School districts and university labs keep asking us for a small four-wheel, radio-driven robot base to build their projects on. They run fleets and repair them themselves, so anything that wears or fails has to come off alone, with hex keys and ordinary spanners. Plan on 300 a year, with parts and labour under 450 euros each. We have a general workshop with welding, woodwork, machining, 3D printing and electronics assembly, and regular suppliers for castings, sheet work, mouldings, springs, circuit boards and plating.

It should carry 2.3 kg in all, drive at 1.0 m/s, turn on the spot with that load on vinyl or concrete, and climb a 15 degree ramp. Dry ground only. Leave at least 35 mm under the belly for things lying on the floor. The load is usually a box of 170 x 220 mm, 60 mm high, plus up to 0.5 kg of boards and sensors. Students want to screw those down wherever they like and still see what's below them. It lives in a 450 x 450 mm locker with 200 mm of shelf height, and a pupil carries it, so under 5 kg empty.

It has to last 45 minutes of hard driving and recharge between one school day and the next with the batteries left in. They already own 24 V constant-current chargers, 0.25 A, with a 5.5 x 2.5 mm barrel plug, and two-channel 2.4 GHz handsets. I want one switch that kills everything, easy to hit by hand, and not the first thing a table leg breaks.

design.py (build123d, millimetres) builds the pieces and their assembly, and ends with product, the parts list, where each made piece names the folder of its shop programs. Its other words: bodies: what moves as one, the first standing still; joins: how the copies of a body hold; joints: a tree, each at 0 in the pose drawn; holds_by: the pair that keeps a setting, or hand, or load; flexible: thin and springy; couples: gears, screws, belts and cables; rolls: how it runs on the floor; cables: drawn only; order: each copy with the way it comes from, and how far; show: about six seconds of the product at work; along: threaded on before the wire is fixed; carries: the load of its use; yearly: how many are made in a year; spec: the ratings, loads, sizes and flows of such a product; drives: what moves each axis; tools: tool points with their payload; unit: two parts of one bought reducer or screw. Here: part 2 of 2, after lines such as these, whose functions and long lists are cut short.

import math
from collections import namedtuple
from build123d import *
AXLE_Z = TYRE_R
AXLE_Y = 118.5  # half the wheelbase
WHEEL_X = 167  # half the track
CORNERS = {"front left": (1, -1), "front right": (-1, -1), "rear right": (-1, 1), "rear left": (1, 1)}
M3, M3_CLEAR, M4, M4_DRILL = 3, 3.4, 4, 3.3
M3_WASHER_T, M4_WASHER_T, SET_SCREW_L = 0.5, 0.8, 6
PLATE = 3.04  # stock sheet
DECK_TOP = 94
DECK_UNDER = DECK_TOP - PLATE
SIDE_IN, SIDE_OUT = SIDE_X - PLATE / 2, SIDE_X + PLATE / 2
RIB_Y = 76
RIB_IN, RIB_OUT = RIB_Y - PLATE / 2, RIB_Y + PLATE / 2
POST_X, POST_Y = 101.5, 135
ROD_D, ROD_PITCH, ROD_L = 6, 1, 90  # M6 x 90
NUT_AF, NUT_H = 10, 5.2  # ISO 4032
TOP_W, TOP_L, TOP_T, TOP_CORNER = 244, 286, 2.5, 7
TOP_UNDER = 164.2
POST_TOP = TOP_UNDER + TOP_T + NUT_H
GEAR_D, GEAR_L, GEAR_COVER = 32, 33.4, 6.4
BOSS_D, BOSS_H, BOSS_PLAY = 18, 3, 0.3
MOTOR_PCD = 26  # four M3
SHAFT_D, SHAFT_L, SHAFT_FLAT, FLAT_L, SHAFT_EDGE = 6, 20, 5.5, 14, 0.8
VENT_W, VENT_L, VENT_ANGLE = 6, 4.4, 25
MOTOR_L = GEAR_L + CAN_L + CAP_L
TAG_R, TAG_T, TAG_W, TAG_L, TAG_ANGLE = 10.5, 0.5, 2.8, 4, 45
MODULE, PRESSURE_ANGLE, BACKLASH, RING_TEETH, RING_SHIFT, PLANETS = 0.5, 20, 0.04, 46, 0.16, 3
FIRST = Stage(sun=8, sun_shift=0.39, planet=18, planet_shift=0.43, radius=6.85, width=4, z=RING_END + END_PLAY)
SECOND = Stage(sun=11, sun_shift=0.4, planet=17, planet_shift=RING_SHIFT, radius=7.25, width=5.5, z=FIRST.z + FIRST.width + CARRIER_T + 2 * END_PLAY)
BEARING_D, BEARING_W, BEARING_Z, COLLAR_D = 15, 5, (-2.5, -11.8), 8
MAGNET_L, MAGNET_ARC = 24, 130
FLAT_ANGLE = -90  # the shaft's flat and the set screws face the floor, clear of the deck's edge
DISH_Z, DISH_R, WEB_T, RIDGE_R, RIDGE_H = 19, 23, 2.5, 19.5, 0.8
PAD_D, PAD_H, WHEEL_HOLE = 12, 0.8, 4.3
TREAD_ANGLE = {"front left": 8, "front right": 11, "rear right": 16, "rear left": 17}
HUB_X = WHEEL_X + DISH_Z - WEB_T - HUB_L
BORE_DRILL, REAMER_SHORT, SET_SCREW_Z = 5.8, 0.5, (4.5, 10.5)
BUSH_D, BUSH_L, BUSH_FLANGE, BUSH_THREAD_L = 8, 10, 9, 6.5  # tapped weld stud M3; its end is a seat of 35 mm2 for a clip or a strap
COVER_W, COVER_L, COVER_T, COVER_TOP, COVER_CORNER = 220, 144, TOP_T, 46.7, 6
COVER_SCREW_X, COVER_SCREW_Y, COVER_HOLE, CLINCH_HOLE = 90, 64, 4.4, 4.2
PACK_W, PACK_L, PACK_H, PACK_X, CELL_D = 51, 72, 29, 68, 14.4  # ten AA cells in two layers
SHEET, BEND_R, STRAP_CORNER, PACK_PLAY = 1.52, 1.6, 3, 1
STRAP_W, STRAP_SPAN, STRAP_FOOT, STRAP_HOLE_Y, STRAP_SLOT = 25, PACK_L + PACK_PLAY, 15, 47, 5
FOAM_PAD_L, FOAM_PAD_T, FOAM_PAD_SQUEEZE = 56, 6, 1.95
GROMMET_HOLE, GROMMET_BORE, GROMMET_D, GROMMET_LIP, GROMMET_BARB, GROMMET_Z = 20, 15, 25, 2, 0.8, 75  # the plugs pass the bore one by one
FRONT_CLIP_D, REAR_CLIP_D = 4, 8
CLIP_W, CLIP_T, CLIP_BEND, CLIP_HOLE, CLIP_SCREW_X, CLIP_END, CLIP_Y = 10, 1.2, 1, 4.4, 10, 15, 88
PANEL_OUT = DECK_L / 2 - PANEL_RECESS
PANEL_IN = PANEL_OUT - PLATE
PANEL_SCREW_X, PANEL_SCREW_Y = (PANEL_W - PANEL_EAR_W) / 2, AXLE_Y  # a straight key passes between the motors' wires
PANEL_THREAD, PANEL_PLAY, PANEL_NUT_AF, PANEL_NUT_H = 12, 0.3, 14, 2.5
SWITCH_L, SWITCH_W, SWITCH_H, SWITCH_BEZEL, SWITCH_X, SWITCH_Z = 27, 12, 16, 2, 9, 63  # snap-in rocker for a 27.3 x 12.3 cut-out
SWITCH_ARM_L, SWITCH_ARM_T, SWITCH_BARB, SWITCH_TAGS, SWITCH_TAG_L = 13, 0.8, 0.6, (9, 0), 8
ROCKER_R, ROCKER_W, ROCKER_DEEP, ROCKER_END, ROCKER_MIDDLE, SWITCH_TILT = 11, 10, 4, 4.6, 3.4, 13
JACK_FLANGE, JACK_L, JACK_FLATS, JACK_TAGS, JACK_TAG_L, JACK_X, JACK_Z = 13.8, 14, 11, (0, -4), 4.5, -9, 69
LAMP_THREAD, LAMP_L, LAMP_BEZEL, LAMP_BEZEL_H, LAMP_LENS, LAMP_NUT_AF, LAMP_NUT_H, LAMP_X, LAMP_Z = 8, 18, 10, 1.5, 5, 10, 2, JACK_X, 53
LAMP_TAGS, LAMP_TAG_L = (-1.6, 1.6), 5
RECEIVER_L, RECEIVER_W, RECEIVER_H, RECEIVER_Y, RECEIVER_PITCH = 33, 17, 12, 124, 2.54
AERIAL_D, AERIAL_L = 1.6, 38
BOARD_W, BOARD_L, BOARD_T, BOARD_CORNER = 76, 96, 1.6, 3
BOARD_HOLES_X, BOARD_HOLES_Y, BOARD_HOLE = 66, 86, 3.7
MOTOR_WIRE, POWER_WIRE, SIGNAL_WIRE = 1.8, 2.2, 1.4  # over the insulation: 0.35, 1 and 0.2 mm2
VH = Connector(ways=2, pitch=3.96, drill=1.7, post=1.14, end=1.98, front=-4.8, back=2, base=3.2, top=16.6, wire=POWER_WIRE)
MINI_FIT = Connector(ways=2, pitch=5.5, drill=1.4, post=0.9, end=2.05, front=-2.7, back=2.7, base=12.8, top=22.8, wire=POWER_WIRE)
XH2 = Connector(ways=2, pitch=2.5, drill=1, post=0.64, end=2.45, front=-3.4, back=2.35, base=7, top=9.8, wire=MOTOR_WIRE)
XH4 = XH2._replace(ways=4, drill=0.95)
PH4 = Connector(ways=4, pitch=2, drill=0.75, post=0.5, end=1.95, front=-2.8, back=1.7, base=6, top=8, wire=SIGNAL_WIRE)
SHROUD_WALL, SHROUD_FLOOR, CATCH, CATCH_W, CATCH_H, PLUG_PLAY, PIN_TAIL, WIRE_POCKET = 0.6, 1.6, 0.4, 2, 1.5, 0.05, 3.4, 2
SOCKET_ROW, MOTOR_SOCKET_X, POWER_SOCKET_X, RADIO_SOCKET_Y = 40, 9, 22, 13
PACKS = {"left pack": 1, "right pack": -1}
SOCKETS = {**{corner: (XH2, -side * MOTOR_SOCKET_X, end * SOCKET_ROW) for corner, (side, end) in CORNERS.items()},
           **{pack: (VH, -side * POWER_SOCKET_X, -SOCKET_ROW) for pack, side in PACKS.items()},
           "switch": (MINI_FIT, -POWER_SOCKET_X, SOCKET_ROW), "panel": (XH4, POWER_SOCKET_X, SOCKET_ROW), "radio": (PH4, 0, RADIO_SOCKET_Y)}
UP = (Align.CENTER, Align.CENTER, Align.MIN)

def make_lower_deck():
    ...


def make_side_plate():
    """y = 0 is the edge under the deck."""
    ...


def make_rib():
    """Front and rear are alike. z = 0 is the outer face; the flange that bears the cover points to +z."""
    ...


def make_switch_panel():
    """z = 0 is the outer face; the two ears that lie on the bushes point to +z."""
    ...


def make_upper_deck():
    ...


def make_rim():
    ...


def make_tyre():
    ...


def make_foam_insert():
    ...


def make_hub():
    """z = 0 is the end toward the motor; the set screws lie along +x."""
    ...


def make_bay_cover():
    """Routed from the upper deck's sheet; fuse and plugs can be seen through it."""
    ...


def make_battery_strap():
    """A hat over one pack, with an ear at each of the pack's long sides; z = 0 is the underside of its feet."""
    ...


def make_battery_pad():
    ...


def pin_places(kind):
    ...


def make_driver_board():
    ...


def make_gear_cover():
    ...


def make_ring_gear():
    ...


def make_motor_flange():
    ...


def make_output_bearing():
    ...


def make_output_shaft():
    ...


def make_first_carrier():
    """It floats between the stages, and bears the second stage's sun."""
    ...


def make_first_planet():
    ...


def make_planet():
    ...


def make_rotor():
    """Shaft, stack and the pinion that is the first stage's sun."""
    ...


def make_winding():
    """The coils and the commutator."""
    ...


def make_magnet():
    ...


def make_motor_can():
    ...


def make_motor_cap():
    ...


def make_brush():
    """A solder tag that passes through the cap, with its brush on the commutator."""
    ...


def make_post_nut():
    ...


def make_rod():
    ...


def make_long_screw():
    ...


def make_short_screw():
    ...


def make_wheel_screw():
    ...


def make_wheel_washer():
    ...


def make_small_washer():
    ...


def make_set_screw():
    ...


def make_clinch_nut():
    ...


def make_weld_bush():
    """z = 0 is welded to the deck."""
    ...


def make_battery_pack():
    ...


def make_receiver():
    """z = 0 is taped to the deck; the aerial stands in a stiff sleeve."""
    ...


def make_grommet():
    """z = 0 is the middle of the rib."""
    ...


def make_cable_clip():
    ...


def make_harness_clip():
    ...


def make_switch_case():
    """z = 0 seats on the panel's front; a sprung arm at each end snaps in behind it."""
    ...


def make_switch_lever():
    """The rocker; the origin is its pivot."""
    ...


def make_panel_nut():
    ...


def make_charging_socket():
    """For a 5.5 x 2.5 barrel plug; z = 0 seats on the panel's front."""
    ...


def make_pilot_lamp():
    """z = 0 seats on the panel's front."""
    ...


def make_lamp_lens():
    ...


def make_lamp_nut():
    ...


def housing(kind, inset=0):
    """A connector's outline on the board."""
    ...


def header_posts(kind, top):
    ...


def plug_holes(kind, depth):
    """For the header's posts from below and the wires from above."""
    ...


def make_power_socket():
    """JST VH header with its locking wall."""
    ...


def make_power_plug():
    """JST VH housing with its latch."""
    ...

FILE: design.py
def shrouded_socket(kind):
    """A header with a wall all round, and a window in it for the plug's catch."""
    with BuildPart() as socket:
        with BuildSketch():
            add(housing(kind))
        extrude(amount=kind.base)
        with BuildSketch(Plane.XY.offset(SHROUD_FLOOR)):
            add(housing(kind, SHROUD_WALL))
        extrude(amount=kind.base, mode=Mode.SUBTRACT)
        with Locations((0, kind.front, SHROUD_FLOOR)):
            Box(CATCH_W + 0.4, 2 * SHROUD_WALL, CATCH_H + PLUG_PLAY, align=UP, mode=Mode.SUBTRACT)
        add(header_posts(kind, kind.base - 1))
    return socket.part


def shrouded_plug(kind):
    face, catch_z = kind.front + SHROUD_WALL + PLUG_PLAY, SHROUD_FLOOR + CATCH_H
    with BuildPart() as plug:
        with BuildSketch(Plane.XY.offset(SHROUD_FLOOR)):
            add(housing(kind, SHROUD_WALL + PLUG_PLAY))
        extrude(amount=kind.top - SHROUD_FLOOR)
        with BuildSketch(Plane.XY.offset(kind.top)):  # grip
            add(housing(kind))
        extrude(amount=-1)
        with BuildSketch(Plane.YZ):
            Polygon((face, SHROUD_FLOOR), (face, catch_z), (face - CATCH, catch_z), align=None)
        extrude(amount=CATCH_W / 2, both=True)
        add(plug_holes(kind, kind.base - 0.7), mode=Mode.SUBTRACT)
    return plug.part


# Places

def axle(corner, x, turn=0):
    """A place on a wheel's axis, x from the middle of the robot: its z points outward, and its x is turn degrees up from forward."""
    side, end = CORNERS[corner]
    way = (0, -math.cos(math.radians(turn)), math.sin(math.radians(turn)))
    return Plane((side * x, end * AXLE_Y, AXLE_Z), x_dir=way, z_dir=(side, 0, 0)).location


def planet_places(corner, stage):
    """One stage's planets, each turned into mesh with the ring."""
    return [axle(corner, SIDE_IN, FLAT_ANGLE) * pin * Pos(0, 0, stage.z) * Rot(0, 0, -RING_TEETH / stage.planet * 360 * k / PLANETS)
            for k, pin in enumerate(PolarLocations(stage.radius, PLANETS))]


def tyre_place(corner):
    """All four tyres face the same way, so that their chevrons point forward on top."""
    side, end = CORNERS[corner]
    return Plane((side * WHEEL_X, end * AXLE_Y, AXLE_Z), x_dir=(0, -1, 0), z_dir=(-1, 0, 0)).location * Rot(0, 0, TREAD_ANGLE[corner])


def on_wall(x, y, z, facing):
    """A place on a rib or the panel, whose z points along y, toward the rear if facing is 1."""
    return Plane((x, y, z), x_dir=(-facing, 0, 0), z_dir=(0, facing, 0)).location


def under_deck(x, y, depth=0):
    """A place so far below the deck, with its z toward the floor."""
    return Pos(x, y, DECK_UNDER - depth) * Rot(0, 180, 0)


def on_board(socket):
    return under_deck(0, 0, BUSH_L + BOARD_T) * Pos(*SOCKETS[socket][1:])


if __name__ == "__main__":
    side_plate, rib, rod, post_nut = make_side_plate(), make_rib(), make_rod(), make_post_nut()
    cover, ring, flange, bearing = make_gear_cover(), make_ring_gear(), make_motor_flange(), make_output_bearing()
    shaft, carrier, first_planet, planet, rotor, winding = make_output_shaft(), make_first_carrier(), make_first_planet(), make_planet(), make_rotor(), make_winding()
    can, magnet, cap, brush = make_motor_can(), make_magnet(), make_motor_cap(), make_brush()
    hub, rim, tyre, foam = make_hub(), make_rim(), make_tyre(), make_foam_insert()
    long_screw, short_screw, set_screw, wheel_screw, washer = make_long_screw(), make_short_screw(), make_set_screw(), make_wheel_screw(), make_wheel_washer()
    clinch_nut, bush, small_washer = make_clinch_nut(), make_weld_bush(), make_small_washer()
    grommet, motor_socket, motor_plug = make_grommet(), shrouded_socket(XH2), shrouded_plug(XH2)
    pack, strap, pad, socket, plug = make_battery_pack(), make_battery_strap(), make_battery_pad(), make_power_socket(), make_power_plug()
    signs = list(CORNERS.values())
    posts = [Pos(side * POST_X, end * POST_Y) for side, end in signs]
    board_bushes = [under_deck(side * BOARD_HOLES_X / 2, end * BOARD_HOLES_Y / 2) for side, end in signs]
    strap_bushes = [under_deck(side * PACK_X, end * STRAP_HOLE_Y) for side, end in signs]
    clip_bushes = [under_deck(-CLIP_SCREW_X, end * CLIP_Y) for end in (-1, 1)]
    panel_bushes = [under_deck(side * PANEL_SCREW_X, PANEL_SCREW_Y) for side in (1, -1)]
    cover_holes = [Pos(side * COVER_SCREW_X, end * COVER_SCREW_Y, COVER_TOP) for side, end in signs]
    washer_seats = [*[at * Pos(0, 0, BUSH_L + 2 * CLIP_T + 0.02) for at in clip_bushes], *[at * Rot(0, 180, 0) * Pos(0, 0, COVER_T) for at in cover_holes],
                    *[at * Pos(0, 0, BUSH_L + SHEET) for at in strap_bushes], *[at * Pos(0, 0, BUSH_L + PLATE) for at in panel_bushes]]
    switch, lamp = on_wall(SWITCH_X, PANEL_OUT, SWITCH_Z, 1) * Rot(0, 0, 90), on_wall(LAMP_X, PANEL_OUT, LAMP_Z, 1)
    assembly = Compound(children=[
        Pos(0, 0, DECK_UNDER) * make_lower_deck(),  # Lower deck-1
        *[Plane.YZ.location * Pos(0, DECK_UNDER, x) * side_plate for x in (SIDE_IN, -SIDE_OUT)],  # Side plate
        Rot(0, 0, 180) * Plane.XZ.location * Pos(0, DECK_UNDER, -RIB_OUT) * rib,  # Front rib-1
        Plane.XZ.location * Pos(0, DECK_UNDER, -RIB_OUT) * rib,  # Rear rib-1
        Plane.XZ.location * Pos(0, DECK_UNDER, -PANEL_OUT) * make_switch_panel(),  # Switch panel-1
        Pos(0, 0, TOP_UNDER) * make_upper_deck(),  # Upper deck-1
        *[post * Pos(0, 0, POST_TOP) * rod for post in posts],  # Rod
        *[post * Pos(0, 0, z) * Rot(0, 0, 15) * post_nut for z in (DECK_TOP, DECK_UNDER - NUT_H, TOP_UNDER - NUT_H, TOP_UNDER + TOP_T) for post in posts],  # Post nut
        *[axle(c, SIDE_IN) * cover for c in CORNERS],  # Gear cover
        *[axle(c, SIDE_IN, FLAT_ANGLE) * ring for c in CORNERS],  # Ring gear
        *[axle(c, SIDE_IN) * flange for c in CORNERS],  # Motor flange
        *[axle(c, SIDE_IN + z) * bearing for c in CORNERS for z in BEARING_Z],  # Output bearing
        *[axle(c, SIDE_IN, FLAT_ANGLE) * shaft for c in CORNERS],  # Output shaft
        *[axle(c, SIDE_IN, FLAT_ANGLE) * carrier for c in CORNERS],  # First carrier
        *[place * first_planet for c in CORNERS for place in planet_places(c, FIRST)],  # First planet
        *[place * planet for c in CORNERS for place in planet_places(c, SECOND)],  # Planet
        *[axle(c, SIDE_IN, FLAT_ANGLE) * rotor for c in CORNERS],  # Rotor
        *[axle(c, SIDE_IN, FLAT_ANGLE) * winding for c in CORNERS],  # Winding
        *[axle(c, SIDE_IN, VENT_ANGLE) * can for c in CORNERS],  # Motor can
        *[axle(c, SIDE_IN, TAG_ANGLE + turn) * Rot(0, 0, -MAGNET_ARC / 2) * magnet for c in CORNERS for turn in (0, 180)],  # Magnet
        *[axle(c, SIDE_IN, TAG_ANGLE) * cap for c in CORNERS],  # Motor cap
        *[axle(c, SIDE_IN, TAG_ANGLE + turn) * brush for c in CORNERS for turn in (0, 180)],  # Brush
        *[axle(c, SIDE_OUT) * hole * long_screw for c in CORNERS for hole in PolarLocations(MOTOR_PCD / 2, 4, 45)],  # Motor screw
        *[axle(c, HUB_X, FLAT_ANGLE) * hub for c in CORNERS],  # Hub
        *[axle(c, HUB_X + z, FLAT_ANGLE) * Pos(SHAFT_FLAT - SHAFT_D / 2 + SET_SCREW_L, 0, 0) * Rot(0, 90, 0) * set_screw for c in CORNERS for z in SET_SCREW_Z],  # Set screw
        *[axle(c, WHEEL_X, FLAT_ANGLE) * rim for c in CORNERS],  # Rim
        *[tyre_place(c) * tyre for c in CORNERS],  # Tyre
        *[tyre_place(c) * foam for c in CORNERS],  # Foam insert
        *[axle(c, WHEEL_X + DISH_Z + PAD_H) * washer for c in CORNERS],  # Wheel washer
        *[axle(c, WHEEL_X + DISH_Z + PAD_H + M4_WASHER_T) * wheel_screw for c in CORNERS],  # Wheel screw
        *[at * bush for at in (*board_bushes, *strap_bushes, *clip_bushes, *panel_bushes)],  # Weld bush
        under_deck(0, 0, BUSH_L) * make_driver_board(),  # Driver board-1
        *[at * Pos(0, 0, BUSH_L + BOARD_T) * short_screw for at in board_bushes],  # Board screw
        *[on_board(name) * socket for name in PACKS],  # Power socket
        *[on_board(name) * plug for name in PACKS],  # Power plug
        *[on_board(c) * motor_socket for c in CORNERS],  # Motor socket
        *[on_board(c) * motor_plug for c in CORNERS],  # Motor plug
        on_board("switch") * shrouded_socket(MINI_FIT),  # Switch socket-1
        on_board("switch") * shrouded_plug(MINI_FIT),  # Switch plug-1
        on_board("panel") * shrouded_socket(XH4),  # Panel socket-1
        on_board("panel") * shrouded_plug(XH4),  # Panel plug-1
        on_board("radio") * shrouded_socket(PH4),  # Radio socket-1
        on_board("radio") * shrouded_plug(PH4),  # Radio plug-1
        under_deck(0, RECEIVER_Y) * make_receiver(),  # Receiver-1
        *[under_deck(x, 0) * pack for x in (PACK_X, -PACK_X)],  # Battery pack
        *[under_deck(x, 0, BUSH_L) * strap for x in (PACK_X, -PACK_X)],  # Battery strap
        *[under_deck(x, 0, PACK_H - FOAM_PAD_SQUEEZE) * pad for x in (PACK_X, -PACK_X)],  # Battery pad
        under_deck(0, -CLIP_Y, BUSH_L) * make_cable_clip(),  # Cable clip-1
        under_deck(0, CLIP_Y, BUSH_L) * make_harness_clip(),  # Harness clip-1
        *[at * Pos(0, 0, PLATE) * clinch_nut for at in cover_holes],  # Clinch nut
        Pos(0, 0, COVER_TOP - COVER_T) * make_bay_cover(),  # Bay cover-1
        *[at * small_washer for at in washer_seats],  # Small washer
        *[at * Pos(0, 0, M3_WASHER_T) * long_screw for at in washer_seats[:2]],  # Clip screw
        *[at * Pos(0, 0, M3_WASHER_T) * long_screw for at in washer_seats[2:6]],  # Cover screw
        *[at * Pos(0, 0, M3_WASHER_T) * long_screw for at in washer_seats[6:10]],  # Strap screw
        *[at * Pos(0, 0, M3_WASHER_T) * long_screw for at in washer_seats[10:]],  # Panel screw
        *[on_wall(0, end * RIB_Y, GROMMET_Z, end) * grommet for end in (-1, 1)],  # Grommet
        switch * make_switch_case(),  # Main switch-1
        switch * Rot(0, -SWITCH_TILT, 0) * make_switch_lever(),  # Switch lever-1
        on_wall(JACK_X, PANEL_OUT, JACK_Z, 1) * make_charging_socket(),  # Charging socket-1
        on_wall(JACK_X, PANEL_IN, JACK_Z, -1) * make_panel_nut(),  # Panel nut-1
        lamp * make_pilot_lamp(),  # Pilot lamp-1
        lamp * make_lamp_lens(),  # Lamp lens-1
        on_wall(LAMP_X, PANEL_IN, LAMP_Z, -1) * make_lamp_nut(),  # Lamp nut-1
    ])


# Wiring

LOOP_R = 7.5  # a wire's bend into its plug
PACK_LEAD_X, PACK_LEAD_Y, PACK_UNDER = PACK_X - PACK_W / 2 + 5, -24, DECK_UNDER - PACK_H
SWITCH_TAG_Y, JACK_TAG_Y, LAMP_TAG_Y = PANEL_OUT - SWITCH_H - SWITCH_TAG_L, PANEL_OUT - JACK_L - JACK_TAG_L, PANEL_OUT - LAMP_L - LAMP_TAG_L
DOWNWARD, UPWARD, FORWARD, BACKWARD = (0, 0, -1), (0, 0, 1), (0, -1, 0), (0, 1, 0)
# Where each lead's wires lie in a clip: distance from its middle, and degrees from +x toward +z
BUNDLE = {"front left": (1.1, (-45, 45)), "front right": (1.1, (135, -135)), "rear left": (2.85, (-18, 54)), "rear right": (2.85, (90, -162)),
          "switch": (2.85, (-54, 18)), "panel": (2.85, (126, 162, -126, -90)), "radio": (1, (45, -45, -135, 135))}


def wire(d, colour, *points):
    return {"d": d, "finish": f"{colour} plastic", "through": [["frame", list(at), list(way)] for at, way in points]}


def into_plug(socket, pin, way):
    """The end of a wire that comes along the level direction way and bends up into one way of a plug."""
    kind = SOCKETS[socket][0]
    x, y, z = (on_board(socket) * Pos(pin_places(kind)[pin], 0, kind.top)).position
    return [((x - way[0] * LOOP_R, y - way[1] * LOOP_R, z - LOOP_R - 0.5), way), ((x, y, z - 0.5), UPWARD), ((x, y, z + WIRE_POCKET), UPWARD)]


def into_bay(socket, pin, end=1):
    """Through the clip and the grommet at one end of the robot, and on into the plug."""
    radius, angles = BUNDLE[socket]
    turn, bore, inward = math.radians(angles[pin]), REAR_CLIP_D if end > 0 else FRONT_CLIP_D, (0, -end, 0)
    x, z = radius * math.cos(turn), DECK_UNDER - BUSH_L - CLIP_T - bore / 2 + radius * math.sin(turn)
    run = [((x, end * y, z), inward) for y in (CLIP_Y + CLIP_W / 2 + 1, RIB_IN - GROMMET_LIP)]
    if socket == "radio":  # it passes between the motors' plugs
        run.append(((x, SOCKET_ROW, z - 2 * LOOP_R), inward))
    return run + into_plug(socket, pin, inward)


def motor_wire(corner, pin):
    """From a motor's tag; the upper tag's wire takes the plug's inner way. At the rear the lower one goes round the panel's screw."""
    side, end = CORNERS[corner]
    upper = (pin == 1) == (side > 0)
    tip = (axle(corner, SIDE_IN, TAG_ANGLE + (0 if upper else 180)) * Pos(TAG_R, 0, -MOTOR_L - TAG_L)).position
    detour = [(tip + (-side * (LOOP_R + 3), -LOOP_R, 1), (-side * 0.45, -1, 0.25))] if end > 0 and not upper else []
    return wire(MOTOR_WIRE, ("red", "black")[pin], (tip, (-side, 0, 0)), *detour, *into_bay(corner, pin, end))


def pack_wire(pack, pin):
    """Down out of a pack, and from behind into its own plug."""
    side = PACKS[pack]
    y = PACK_LEAD_Y + side * pin_places(VH)[pin]
    return wire(POWER_WIRE, ("red", "black")[pin], ((side * PACK_LEAD_X, y, PACK_UNDER), DOWNWARD), ((side * (PACK_LEAD_X - LOOP_R), y - 1, PACK_UNDER - LOOP_R), (-side, -0.25, 0)),
                *into_plug(pack, pin, (-side * 0.8, -0.6, 0)))


# Rails:
#   24 V: two 12 V 2.5 Ah NiMH packs, each with its own resettable fuse, on plugs J1 and J8 (VH), which the board links in series
#         -> 7.5 A fuse F1 -> plug J2 (Mini-Fit) -> main switch -> J2 -> bridges U1, U2, U5 and U6, 4.7 A at most; 1 mm2 wire.
#         D3 blows F1 if the packs are wired backward, and D2 clamps the motors' surges. The frame carries no current.
#   24 V charging: socket in the panel -> plug J3 (XH, 4 ways) -> 1 A fuse F2 -> series diode D4 -> the fused side of the packs; 0.25 A from an
#         overnight constant-current charger, with the switch off. D4 keeps the socket's pin dead and blocks a reversed charger.
#   5 V: regulator U3 on the switched 24 V, 0.1 A, for the controller U4, the receiver and its buffer U7, the pilot lamp and the divider for the bridges' references.
#   Empty packs, in three steps. Under 21.5 V the controller halves the speed. Under 20 V, 1.0 V a cell, for 0.2 s it brakes all four motors and keeps
#         them braked until the main switch is opened; the 5 V rail and the radio stay up. With the full payload on 15 degrees the shorted motors let the robot creep
#         at about 0.1 m/s. If it is left on, U3 trips at 18 V, after a filter of 0.9 s, and the latch Q1, Q2 holds it off however far the packs recover: the bridges
#         sleep and the packs give under 0.3 mA, until the switch has been open for half a minute.
# Loads and inputs:
#   Motors: each has a DRV8870 of its own, whose shunt limits it to 1.16 A, which is the peak of 1.0 N m and 0.8 W in the chip.
#         Front left U1 and plug J4, front right U2 and J5, rear right U5 and J6, rear left U6 and J7 (XH, 2 ways); a red and a black 0.35 mm2 wire each.
#   Receiver: 5 V, throttle, steering and 0 V on plug J9 (PH); U7 lifts its 3.3 V pulses to 5 V. Pilot lamp: 5 V on plug J3.
#   Controller: U4 reads the radio, the four shunts and the battery. Pull-ups on the bridges' inputs brake the motors while it starts or is reset. It must mix
#         the channels, brake when the pulses fail or the packs are empty, and cut a side whose motor stays at the limit for 3 s
#   Stop: the main switch under the rear edge cuts bridges and logic. While it is on, the rocker's lower end stands out, so that a push on it switches off.
#         There are no holding brakes or encoders, so that on a slope the robot may roll when it is off.
#   The wires are soldered to the tags at the motors and the panel, and sleeved
cables = [
    *[motor_wire(corner, pin) for corner in CORNERS for pin in (0, 1)],
    *[pack_wire(pack, pin) for pack in PACKS for pin in (0, 1)],
    *[wire(POWER_WIRE, "red", ((SWITCH_X, SWITCH_TAG_Y, SWITCH_Z + z), FORWARD), *into_bay("switch", pin)) for pin, z in zip((1, 0), SWITCH_TAGS)],
    *[wire(MOTOR_WIRE, ("red", "black")[pin], ((JACK_X + x, JACK_TAG_Y, JACK_Z), FORWARD), *into_bay("panel", pin)) for pin, x in enumerate(JACK_TAGS)],
    *[wire(SIGNAL_WIRE, colour, ((LAMP_X + x, LAMP_TAG_Y, LAMP_Z), FORWARD), *into_bay("panel", pin)) for pin, colour, x in zip((2, 3), ("black", "green"), LAMP_TAGS)],
    *[wire(SIGNAL_WIRE, colour, (((1.5 - pin) * RECEIVER_PITCH, RECEIVER_Y - RECEIVER_W / 2, DECK_UNDER - RECEIVER_H + 3), FORWARD), *into_bay("radio", pin))
      for pin, colour in enumerate(("red", "white", "yellow", "black"))],
]


def copies(piece, first, last=None):
    return [f"{piece}-{n}" for n in range(first, (last or first) + 1)]


def put(names, way=None, travel=None):
    return {"put": names, "from": list(way), "travel": travel} if way else {"put": names}


def thread(male, d, pitch, start, end):
    return {"male": male, "d": d, "pitch": pitch, "from": list(start), "to": list(end)}


# Turning on the spot with the full payload takes 0.49 N m a wheel at a friction of 0.8; 147 rpm are 1.0 m/s at the rated torque.
GEARMOTOR = "planetary gear motor 32 mm with ball bearings, 35:1, 24 V, 147 rpm, 0.52 N m, 0.6 A"
WHEEL = "2.2 inch monster-truck wheel 130 x 75 for a 12 mm hexagon, chevron tyre and foam glued on, sold in left and right pairs"
LAMP = "panel indicator lamp 8 mm with solder tags, LED with resistor, 5 V 0.05 W, green"
SWITCH = "snap-in rocker switch, on-off, 20 A at 28 V DC, for a 27.3 x 12.3 cut-out in a 3 mm panel"
WHEELS = [(n, corner, *CORNERS[corner]) for n, corner in enumerate(CORNERS, 1)]
GEARMOTOR_PIECES = {"Gear cover": 1, "Ring gear": 1, "Motor flange": 1, "Output bearing": 2, "Output shaft": 1, "First carrier": 1, "First planet": PLANETS,
                    "Planet": PLANETS, "Rotor": 1, "Winding": 1, "Motor can": 1, "Magnet": 2, "Motor cap": 1, "Brush": 2}
WHEEL_PIECES = ("Output shaft", "Hub", "Rim", "Tyre", "Foam insert", "Wheel washer", "Wheel screw")
RIBS, BUSHES = ("Front rib-1", "Rear rib-1"), copies("Weld bush", 1, 12)
SHEET_METAL = "aluminium 5052-H32"
MATED = [(f"{kind} plug-{n}", f"{kind} socket-{n}") for kind, count in (("Power", 2), ("Motor", 4), ("Switch", 1), ("Panel", 1), ("Radio", 1)) for n in range(1, count + 1)]


def drive_steps(n, side, end):
    """One gearmotor goes in between the side plates and is screwed on from outside."""
    motor = [name for piece, count in GEARMOTOR_PIECES.items() for name in copies(piece, count * (n - 1) + 1, count * n)]
    return [{"put": motor, "path": [[-side * (BOSS_H + 1), 0, 0], [0, end * 3, 0], [-side * (SHAFT_L - 1), 0, 0], [0, 0, -60]]}, put(copies("Motor screw", 4 * n - 3, 4 * n), (side, 0, 0), 20)]


def gear_train(n, corner):
    """What turns in one gearmotor behind the wheel's shaft: name, copies, the body that bears it, its place, the joint that it follows, the ratio, and the copy that it runs with."""
    carrier, middle = f"{corner} carrier", axle(corner, SIDE_IN)
    train = [(carrier, [f"First carrier-{n}"], "frame", middle, corner, 1 + RING_TEETH / SECOND.sun, f"Output shaft-{n}"),
             (f"{corner} rotor", [f"Rotor-{n}", f"Winding-{n}"], "frame", middle, carrier, 1 + RING_TEETH / FIRST.sun, f"First carrier-{n}")]
    for piece, stage, body, joint in (("First planet", FIRST, carrier, carrier), ("Planet", SECOND, f"{corner} wheel", corner)):
        for k, place in enumerate(planet_places(corner, stage), 1):
            train.append((f"{corner} {piece.lower()} {k}", [f"{piece}-{PLANETS * (n - 1) + k}"], body, place, joint, -RING_TEETH / stage.planet, f"Ring gear-{n}"))
    return train


def wheel_steps(n, side):
    """The hub is pushed home on the shaft's end and set; then the wheel goes on its hexagon."""
    outward = (side, 0, 0)
    return [put([f"Hub-{n}"], outward, 25), put(copies("Set screw", 2 * n - 1, 2 * n), DOWNWARD, 25),
            put([f"Rim-{n}", f"Tyre-{n}", f"Foam insert-{n}"], outward, 70), put([f"Wheel washer-{n}"], outward, 25), put([f"Wheel screw-{n}"], outward, 35)]


GEARS = [gear for n, corner, _, _ in WHEELS for gear in gear_train(n, corner)]

product = {
    "name": "Four-wheel skid-steer robot platform",
    "yearly": 300,
    "pieces": {
        "Lower deck": {"folder": "lower_deck", "material": SHEET_METAL, "finish": "aluminium"},
        "Side plate": {"folder": "side_plate", "material": SHEET_METAL, "finish": "aluminium"},
        "Front rib": {"folder": "rib", "material": SHEET_METAL, "finish": "aluminium"},
        "Rear rib": {"folder": "rib", "material": SHEET_METAL, "finish": "aluminium"},
        "Switch panel": {"folder": "switch_panel", "material": SHEET_METAL, "finish": "aluminium"},
        "Upper deck": {"folder": "upper_deck", "material": "PC", "finish": "clear"},
        "Hub": {"folder": "hub", "material": "aluminium 6061-T6", "finish": "aluminium"},
        "Bay cover": {"folder": "bay_cover", "material": "PC", "finish": "clear"},
        "Battery strap": {"folder": "battery_strap", "material": SHEET_METAL, "finish": "aluminium"},
        "Battery pad": {"folder": "battery_pad", "material": "foam", "finish": "black rubber"},
        "Driver board": {"folder": "driver_board", "material": "FR4", "finish": "green plastic"},
        "Rim": {"bought": WHEEL, "material": "ABS", "finish": "chrome", "grams": 39},
        "Tyre": {"bought": WHEEL, "material": "rubber NR", "finish": "black rubber", "grams": 163},
        "Foam insert": {"bought": WHEEL, "material": "foam", "finish": "grey plastic", "grams": 22},
        "Rod": {"bought": "threaded rod M6 x 90", "material": "steel", "finish": "zinc steel", "grams": 16, "threads": [thread(True, ROD_D, ROD_PITCH, (0, 0, 0), (0, 0, -ROD_L))]},
        "Post nut": {"bought": "hexagon nut M6", "material": "steel", "finish": "zinc steel", "grams": 2.3, "threads": [thread(False, ROD_D, ROD_PITCH, (0, 0, 0), (0, 0, NUT_H))]},
        "Gear cover": {"bought": GEARMOTOR, "material": "zinc", "finish": "zinc steel", "grams": 31,
                       "threads": [thread(False, M3, 0.5, hole.position, hole.position - (0, 0, GEAR_COVER)) for hole in PolarLocations(MOTOR_PCD / 2, 4, 45)]},
        "Ring gear": {"bought": GEARMOTOR, "material": "sintered steel", "finish": "steel", "grams": 53},
        "Motor flange": {"bought": GEARMOTOR, "material": "zinc", "finish": "zinc steel", "grams": 22},
        "Output bearing": {"bought": GEARMOTOR, "material": "bearing steel 100Cr6", "finish": "steel", "grams": 3.8},
        "Output shaft": {"bought": GEARMOTOR, "material": "steel C45", "finish": "steel", "grams": 13},
        "First carrier": {"bought": GEARMOTOR, "material": "sintered steel", "finish": "steel", "grams": 6.5},
        "First planet": {"bought": GEARMOTOR, "material": "sintered steel", "finish": "steel", "grams": 1.6},
        "Planet": {"bought": GEARMOTOR, "material": "sintered steel", "finish": "steel", "grams": 1.9},
        "Rotor": {"bought": GEARMOTOR, "material": "electrical steel M400-50A", "finish": "steel", "grams": 36},
        "Winding": {"bought": GEARMOTOR, "material": "copper", "finish": "copper", "grams": 18},
        "Motor can": {"bought": GEARMOTOR, "material": "zinc steel", "finish": "zinc steel", "grams": 48},
        "Magnet": {"bought": GEARMOTOR, "material": "ferrite", "finish": "blackened steel", "grams": 9.7},
        "Motor cap": {"bought": GEARMOTOR, "material": "PA6-GF30", "finish": "#d9d5ca plastic", "grams": 4},
        "Brush": {"bought": GEARMOTOR, "material": "brass and copper graphite", "finish": "brass", "grams": 0.4},
        # Motor, set, board, strap and panel screws and the nuts at the lower deck get medium threadlocker. As that crazes plastics, wheel, cover and clip
        # screws are bought with a nylon patch
        "Motor screw": {"bought": "ISO7380 M3x8"},
        "Cover screw": {"bought": "ISO7380 M3x8"},
        "Clip screw": {"bought": "ISO7380 M3x8"},
        "Small washer": {"bought": "ISO7089 M3"},
        "Board screw": {"bought": "ISO7380 M3x6"},
        "Strap screw": {"bought": "ISO7380 M3x8"},
        "Panel screw": {"bought": "ISO7380 M3x8"},
        "Set screw": {"bought": "ISO4026 M4x6"},
        "Wheel screw": {"bought": "ISO7380 M4x12"},
        "Wheel washer": {"bought": "ISO7089 M4"},
        "Clinch nut": {"bought": "CLINCH M3"},
        "Weld bush": {"bought": "tapped weld stud 8 x 10, M3, for capacitor discharge, aluminium", "material": SHEET_METAL, "finish": "aluminium", "grams": 1.3,
                      "threads": [thread(False, M3, 0.5, (0, 0, BUSH_L), (0, 0, BUSH_L - BUSH_THREAD_L))]},
        "Cable clip": {"bought": "nylon P-clip 4 mm, 10 wide, M4, black", "material": "PA6", "finish": "black plastic", "grams": 0.55, "flexible": True},
        "Harness clip": {"bought": "nylon P-clip 8 mm, 10 wide, M4, black", "material": "PA6", "finish": "black plastic", "grams": 0.7, "flexible": True},
        "Battery pack": {"bought": "NiMH battery pack 12 V 2.5 Ah, ten AA cells, with resettable fuse, thermostat and keyed plug lead", "material": "steel cells in PVC sleeve", "finish": "#2a5ca8 plastic", "grams": 290},
        "Receiver": {"bought": "2.4 GHz radio receiver, 2 channels, 5 V 0.2 W, with upright aerial", "material": "ABS", "finish": "grey plastic", "grams": 7},
        "Power socket": {"bought": "JST B2P-VH header, 2 ways, 10 A", "material": "PA6 with tinned brass posts", "finish": "white plastic", "grams": 0.6},
        "Power plug": {"bought": "JST VHR-2N plug with crimp contacts, 10 A", "material": "PA6", "finish": "white plastic", "grams": 0.9},
        "Motor socket": {"bought": "JST B2B-XH-A header, 2 ways, 3 A", "material": "PA6 with tinned brass posts", "finish": "white plastic", "grams": 0.3},
        "Motor plug": {"bought": "JST XHP-2 plug with crimp contacts, 3 A", "material": "PA6", "finish": "white plastic", "grams": 0.25},
        "Switch socket": {"bought": "Molex Mini-Fit Jr 5566-02A header, 2 ways, 9 A", "material": "PA6 with tinned brass posts", "finish": "white plastic", "grams": 0.8},
        "Switch plug": {"bought": "Molex Mini-Fit Jr 5557-02R plug with crimp contacts, 9 A", "material": "PA6", "finish": "white plastic", "grams": 0.9},
        "Panel socket": {"bought": "JST B4B-XH-A header, 4 ways, 3 A", "material": "PA6 with tinned brass posts", "finish": "white plastic", "grams": 0.5},
        "Panel plug": {"bought": "JST XHP-4 plug with crimp contacts, 3 A", "material": "PA6", "finish": "white plastic", "grams": 0.5},
        "Radio socket": {"bought": "JST B4B-PH-K header, 4 ways, 2 A", "material": "PA6 with tinned brass posts", "finish": "white plastic", "grams": 0.25},
        "Radio plug": {"bought": "JST PHR-4 plug with crimp contacts, 2 A", "material": "PA6", "finish": "white plastic", "grams": 0.25},
        "Grommet": {"bought": "push-in rubber grommet, 20 mm hole, 15 mm bore, 3 mm panel", "material": "rubber", "finish": "black rubber", "grams": 1.6},
        "Main switch": {"bought": SWITCH, "material": "PA6 with brass tags", "finish": "black plastic", "grams": 5},
        "Switch lever": {"bought": SWITCH, "material": "PA6", "finish": "red plastic", "grams": 1.5},

        "Charging socket": {"bought": "panel charging socket for a 5.5 x 2.5 plug, two tags, 48 V 5 A", "material": "PA6-GF30", "finish": "black plastic", "grams": 2.6,
                            "threads": [thread(True, PANEL_THREAD, 1, (0, 0, -JACK_L), (0, 0, 0))]},
        "Panel nut": {"bought": "panel nut M12 x 1", "material": "brass", "finish": "nickel", "grams": 1.2, "threads": [thread(False, PANEL_THREAD, 1, (0, 0, 0), (0, 0, PANEL_NUT_H))]},
        "Pilot lamp": {"bought": LAMP, "material": "brass", "finish": "nickel", "grams": 4.1, "threads": [thread(True, LAMP_THREAD, 0.75, (0, 0, -LAMP_L), (0, 0, 0))]},
        "Lamp lens": {"bought": LAMP, "material": "PC", "finish": "green plastic", "grams": 0.06},
        "Lamp nut": {"bought": "panel nut M8 x 0.75", "material": "brass", "finish": "nickel", "grams": 0.6, "threads": [thread(False, LAMP_THREAD, 0.75, (0, 0, 0), (0, 0, LAMP_NUT_H))]},
    },
    "bodies": {"frame": ["Lower deck-1"],
               **{f"{corner} wheel": [f"{piece}-{n}" for piece in WHEEL_PIECES] + copies("Set screw", 2 * n - 1, 2 * n) for n, corner, _, _ in WHEELS},
               **{name: pieces for name, pieces, *_ in GEARS}, "switch lever": ["Switch lever-1"]},
    "joins": [
        *[[plate, "Lower deck-1", "weld"] for plate in (*copies("Side plate", 1, 2), *RIBS)],  # TIG plug welds at the tabs, 5356 filler
        *[[rib_name, plate, "weld"] for rib_name in RIBS for plate in copies("Side plate", 1, 2)],
        *[[name, "Lower deck-1", "weld"] for name in BUSHES],  # capacitor discharge, set by a template; it leaves no mark on top
        *[[f"Clinch nut-{n}", RIBS[end > 0], "press"] for n, _, _, end in WHEELS],
        *[[socket, "Driver board-1", "solder"] for _, socket in MATED],
        *[[plug, socket, "snap"] for plug, socket in MATED],
        ["Main switch-1", "Switch panel-1", "snap"],
        ["Receiver-1", "Lower deck-1", "glue"],  # double-sided tape, which peels off
        ["Lamp lens-1", "Pilot lamp-1", "glue"],  # potted in its bezel, as sold
        *[[f"Grommet-{n}", rib_name, "snap"] for n, rib_name in enumerate(RIBS, 1)],
        *[[f"Battery pad-{n}", f"Battery strap-{n}", "glue"] for n in (1, 2)],
    ],
    "joints": [
        *[{"name": corner, "type": "hinge", "on": "frame", "moves": f"{corner} wheel", "at": [side * SIDE_IN, end * AXLE_Y, AXLE_Z], "axis": [1, 0, 0]} for _, corner, side, end in WHEELS],
        *[{"name": name, "type": "hinge", "on": body, "moves": name, "at": list(place.position), "axis": [1, 0, 0]} for name, _, body, place, *_ in GEARS],
        {"name": "main switch", "type": "hinge", "on": "frame", "moves": "switch lever", "at": [SWITCH_X, PANEL_OUT, SWITCH_Z], "axis": [1, 0, 0],
         "range": [0, 2 * SWITCH_TILT], "holds_by": ["Switch lever-1", "Main switch-1"]},
    ],
    "couples": [{"follows": name, "drive": joint, "ratio": ratio, "between": [pieces[0], mate], "unit": True} for name, pieces, _, _, joint, ratio, mate in GEARS],
    "drives": [{"joint": corner, "by": [f"Motor can-{n}", f"Rotor-{n}"], "rated": 0.52, "peak": 1.0, "speed": 882, "brake": False} for n, corner, _, _ in WHEELS],
    "tools": [{"on": "Lower deck-1", "at": [0, 0, DECK_TOP], "payload_kg": 2.3}],
    "rolls": {"along": [0, -1, 0], "wheels": [[corner, f"Tyre-{n}"] for n, corner, _, _ in WHEELS]},
    "carries": [{"on": ["Lower deck-1"], "newtons": 23}, {"on": ["Upper deck-1"], "newtons": 5}],  # the payload, and the user's boards and sensors
    "cables": cables,
    "order": [
        put(["Lower deck-1"]),
        put(BUSHES, DOWNWARD, 15),
        {"group": "ladder", "steps": [put(list(RIBS)), put(copies("Clinch nut", 1, 4), UPWARD, 10), put(["Side plate-1"], (1, 0, 0), 15), put(["Side plate-2"], (-1, 0, 0), 15)]},
        put(["@ladder"], DOWNWARD, 15),
        put(copies("Rod", 1, 4), UPWARD, 20),
        put(copies("Post nut", 1, 4), UPWARD, 85),
        put(copies("Post nut", 5, 8), DOWNWARD, 55),
        *[{"put": [f"Grommet-{n}"], "path": [[0, end * 5.5, 0], [0, 0, -45]]} for n, end in ((1, -1), (2, 1))],
        *[step for n, _, side, end in WHEELS for step in drive_steps(n, side, end)],
        put(["Receiver-1"], DOWNWARD, AERIAL_L + 5),  # the frame lies on its back while panel and bay are fitted
        # On the bench the panel takes its parts with their tags bare. Only then are the two leads, ready crimped in their plugs, soldered on and tested.
        {"group": "panel", "steps": [put(["Switch panel-1"]), put(["Charging socket-1"], BACKWARD, 25), put(["Panel nut-1"], FORWARD, 25),
                                     put(["Pilot lamp-1", "Lamp lens-1"], BACKWARD, 30), put(["Lamp nut-1"], FORWARD, 25), put(["Main switch-1", "Switch lever-1"], BACKWARD, 30)]},
        put(["@panel"], BACKWARD, 40),
        put(copies("Small washer", 11, 12), DOWNWARD, 40),
        put(copies("Panel screw", 1, 2), DOWNWARD, 45),
        {"group": "driver", "steps": [put(["Driver board-1"]), put([socket for _, socket in MATED], DOWNWARD, 10)]},
        put(["@driver"], DOWNWARD, 45),
        put(copies("Board screw", 1, 4), DOWNWARD, 45),
        put(copies("Battery pack", 1, 2), DOWNWARD, 50),
        *[step for n in (1, 2) for step in ({"group": f"strap {n}", "steps": [put([f"Battery strap-{n}"]), put([f"Battery pad-{n}"], UPWARD, 35)]}, put([f"@strap {n}"], DOWNWARD, 45))],
        put(copies("Small washer", 7, 10), DOWNWARD, 45),
        put(copies("Strap screw", 1, 4), DOWNWARD, 45),
        put([plug for plug, _ in MATED], DOWNWARD, 40),  # each comes on its leads, all but the packs' through a grommet
        put(["Cable clip-1", "Harness clip-1"], DOWNWARD, 40),
        put(["Bay cover-1"], DOWNWARD, 15),
        put(copies("Small washer", 1, 6), DOWNWARD, 40),
        put([*copies("Clip screw", 1, 2), *copies("Cover screw", 1, 4)], DOWNWARD, 45),
        *[step for n, _, side, _ in WHEELS for step in wheel_steps(n, side)],
        put(copies("Post nut", 9, 12), UPWARD, 20),
        put(["Upper deck-1"], UPWARD, 20),
        put(copies("Post nut", 13, 16), UPWARD, 15),
    ],
    "show": [
        {"move": {"main switch": 2 * SWITCH_TILT}, "seconds": 0.4},
        {"move": {"roll": 400}, "seconds": 2},
        {"move": {"roll": -200}, "seconds": 2.4},
        {"move": {"roll": 0}, "seconds": 1.2},
    ],
    # The mass is an estimate: 3.1 kg for the bare base and 0.9 kg for the electrics.
    "spec": {"grams": 4000, "size": [409, 367, 172], "volts": 24},
}
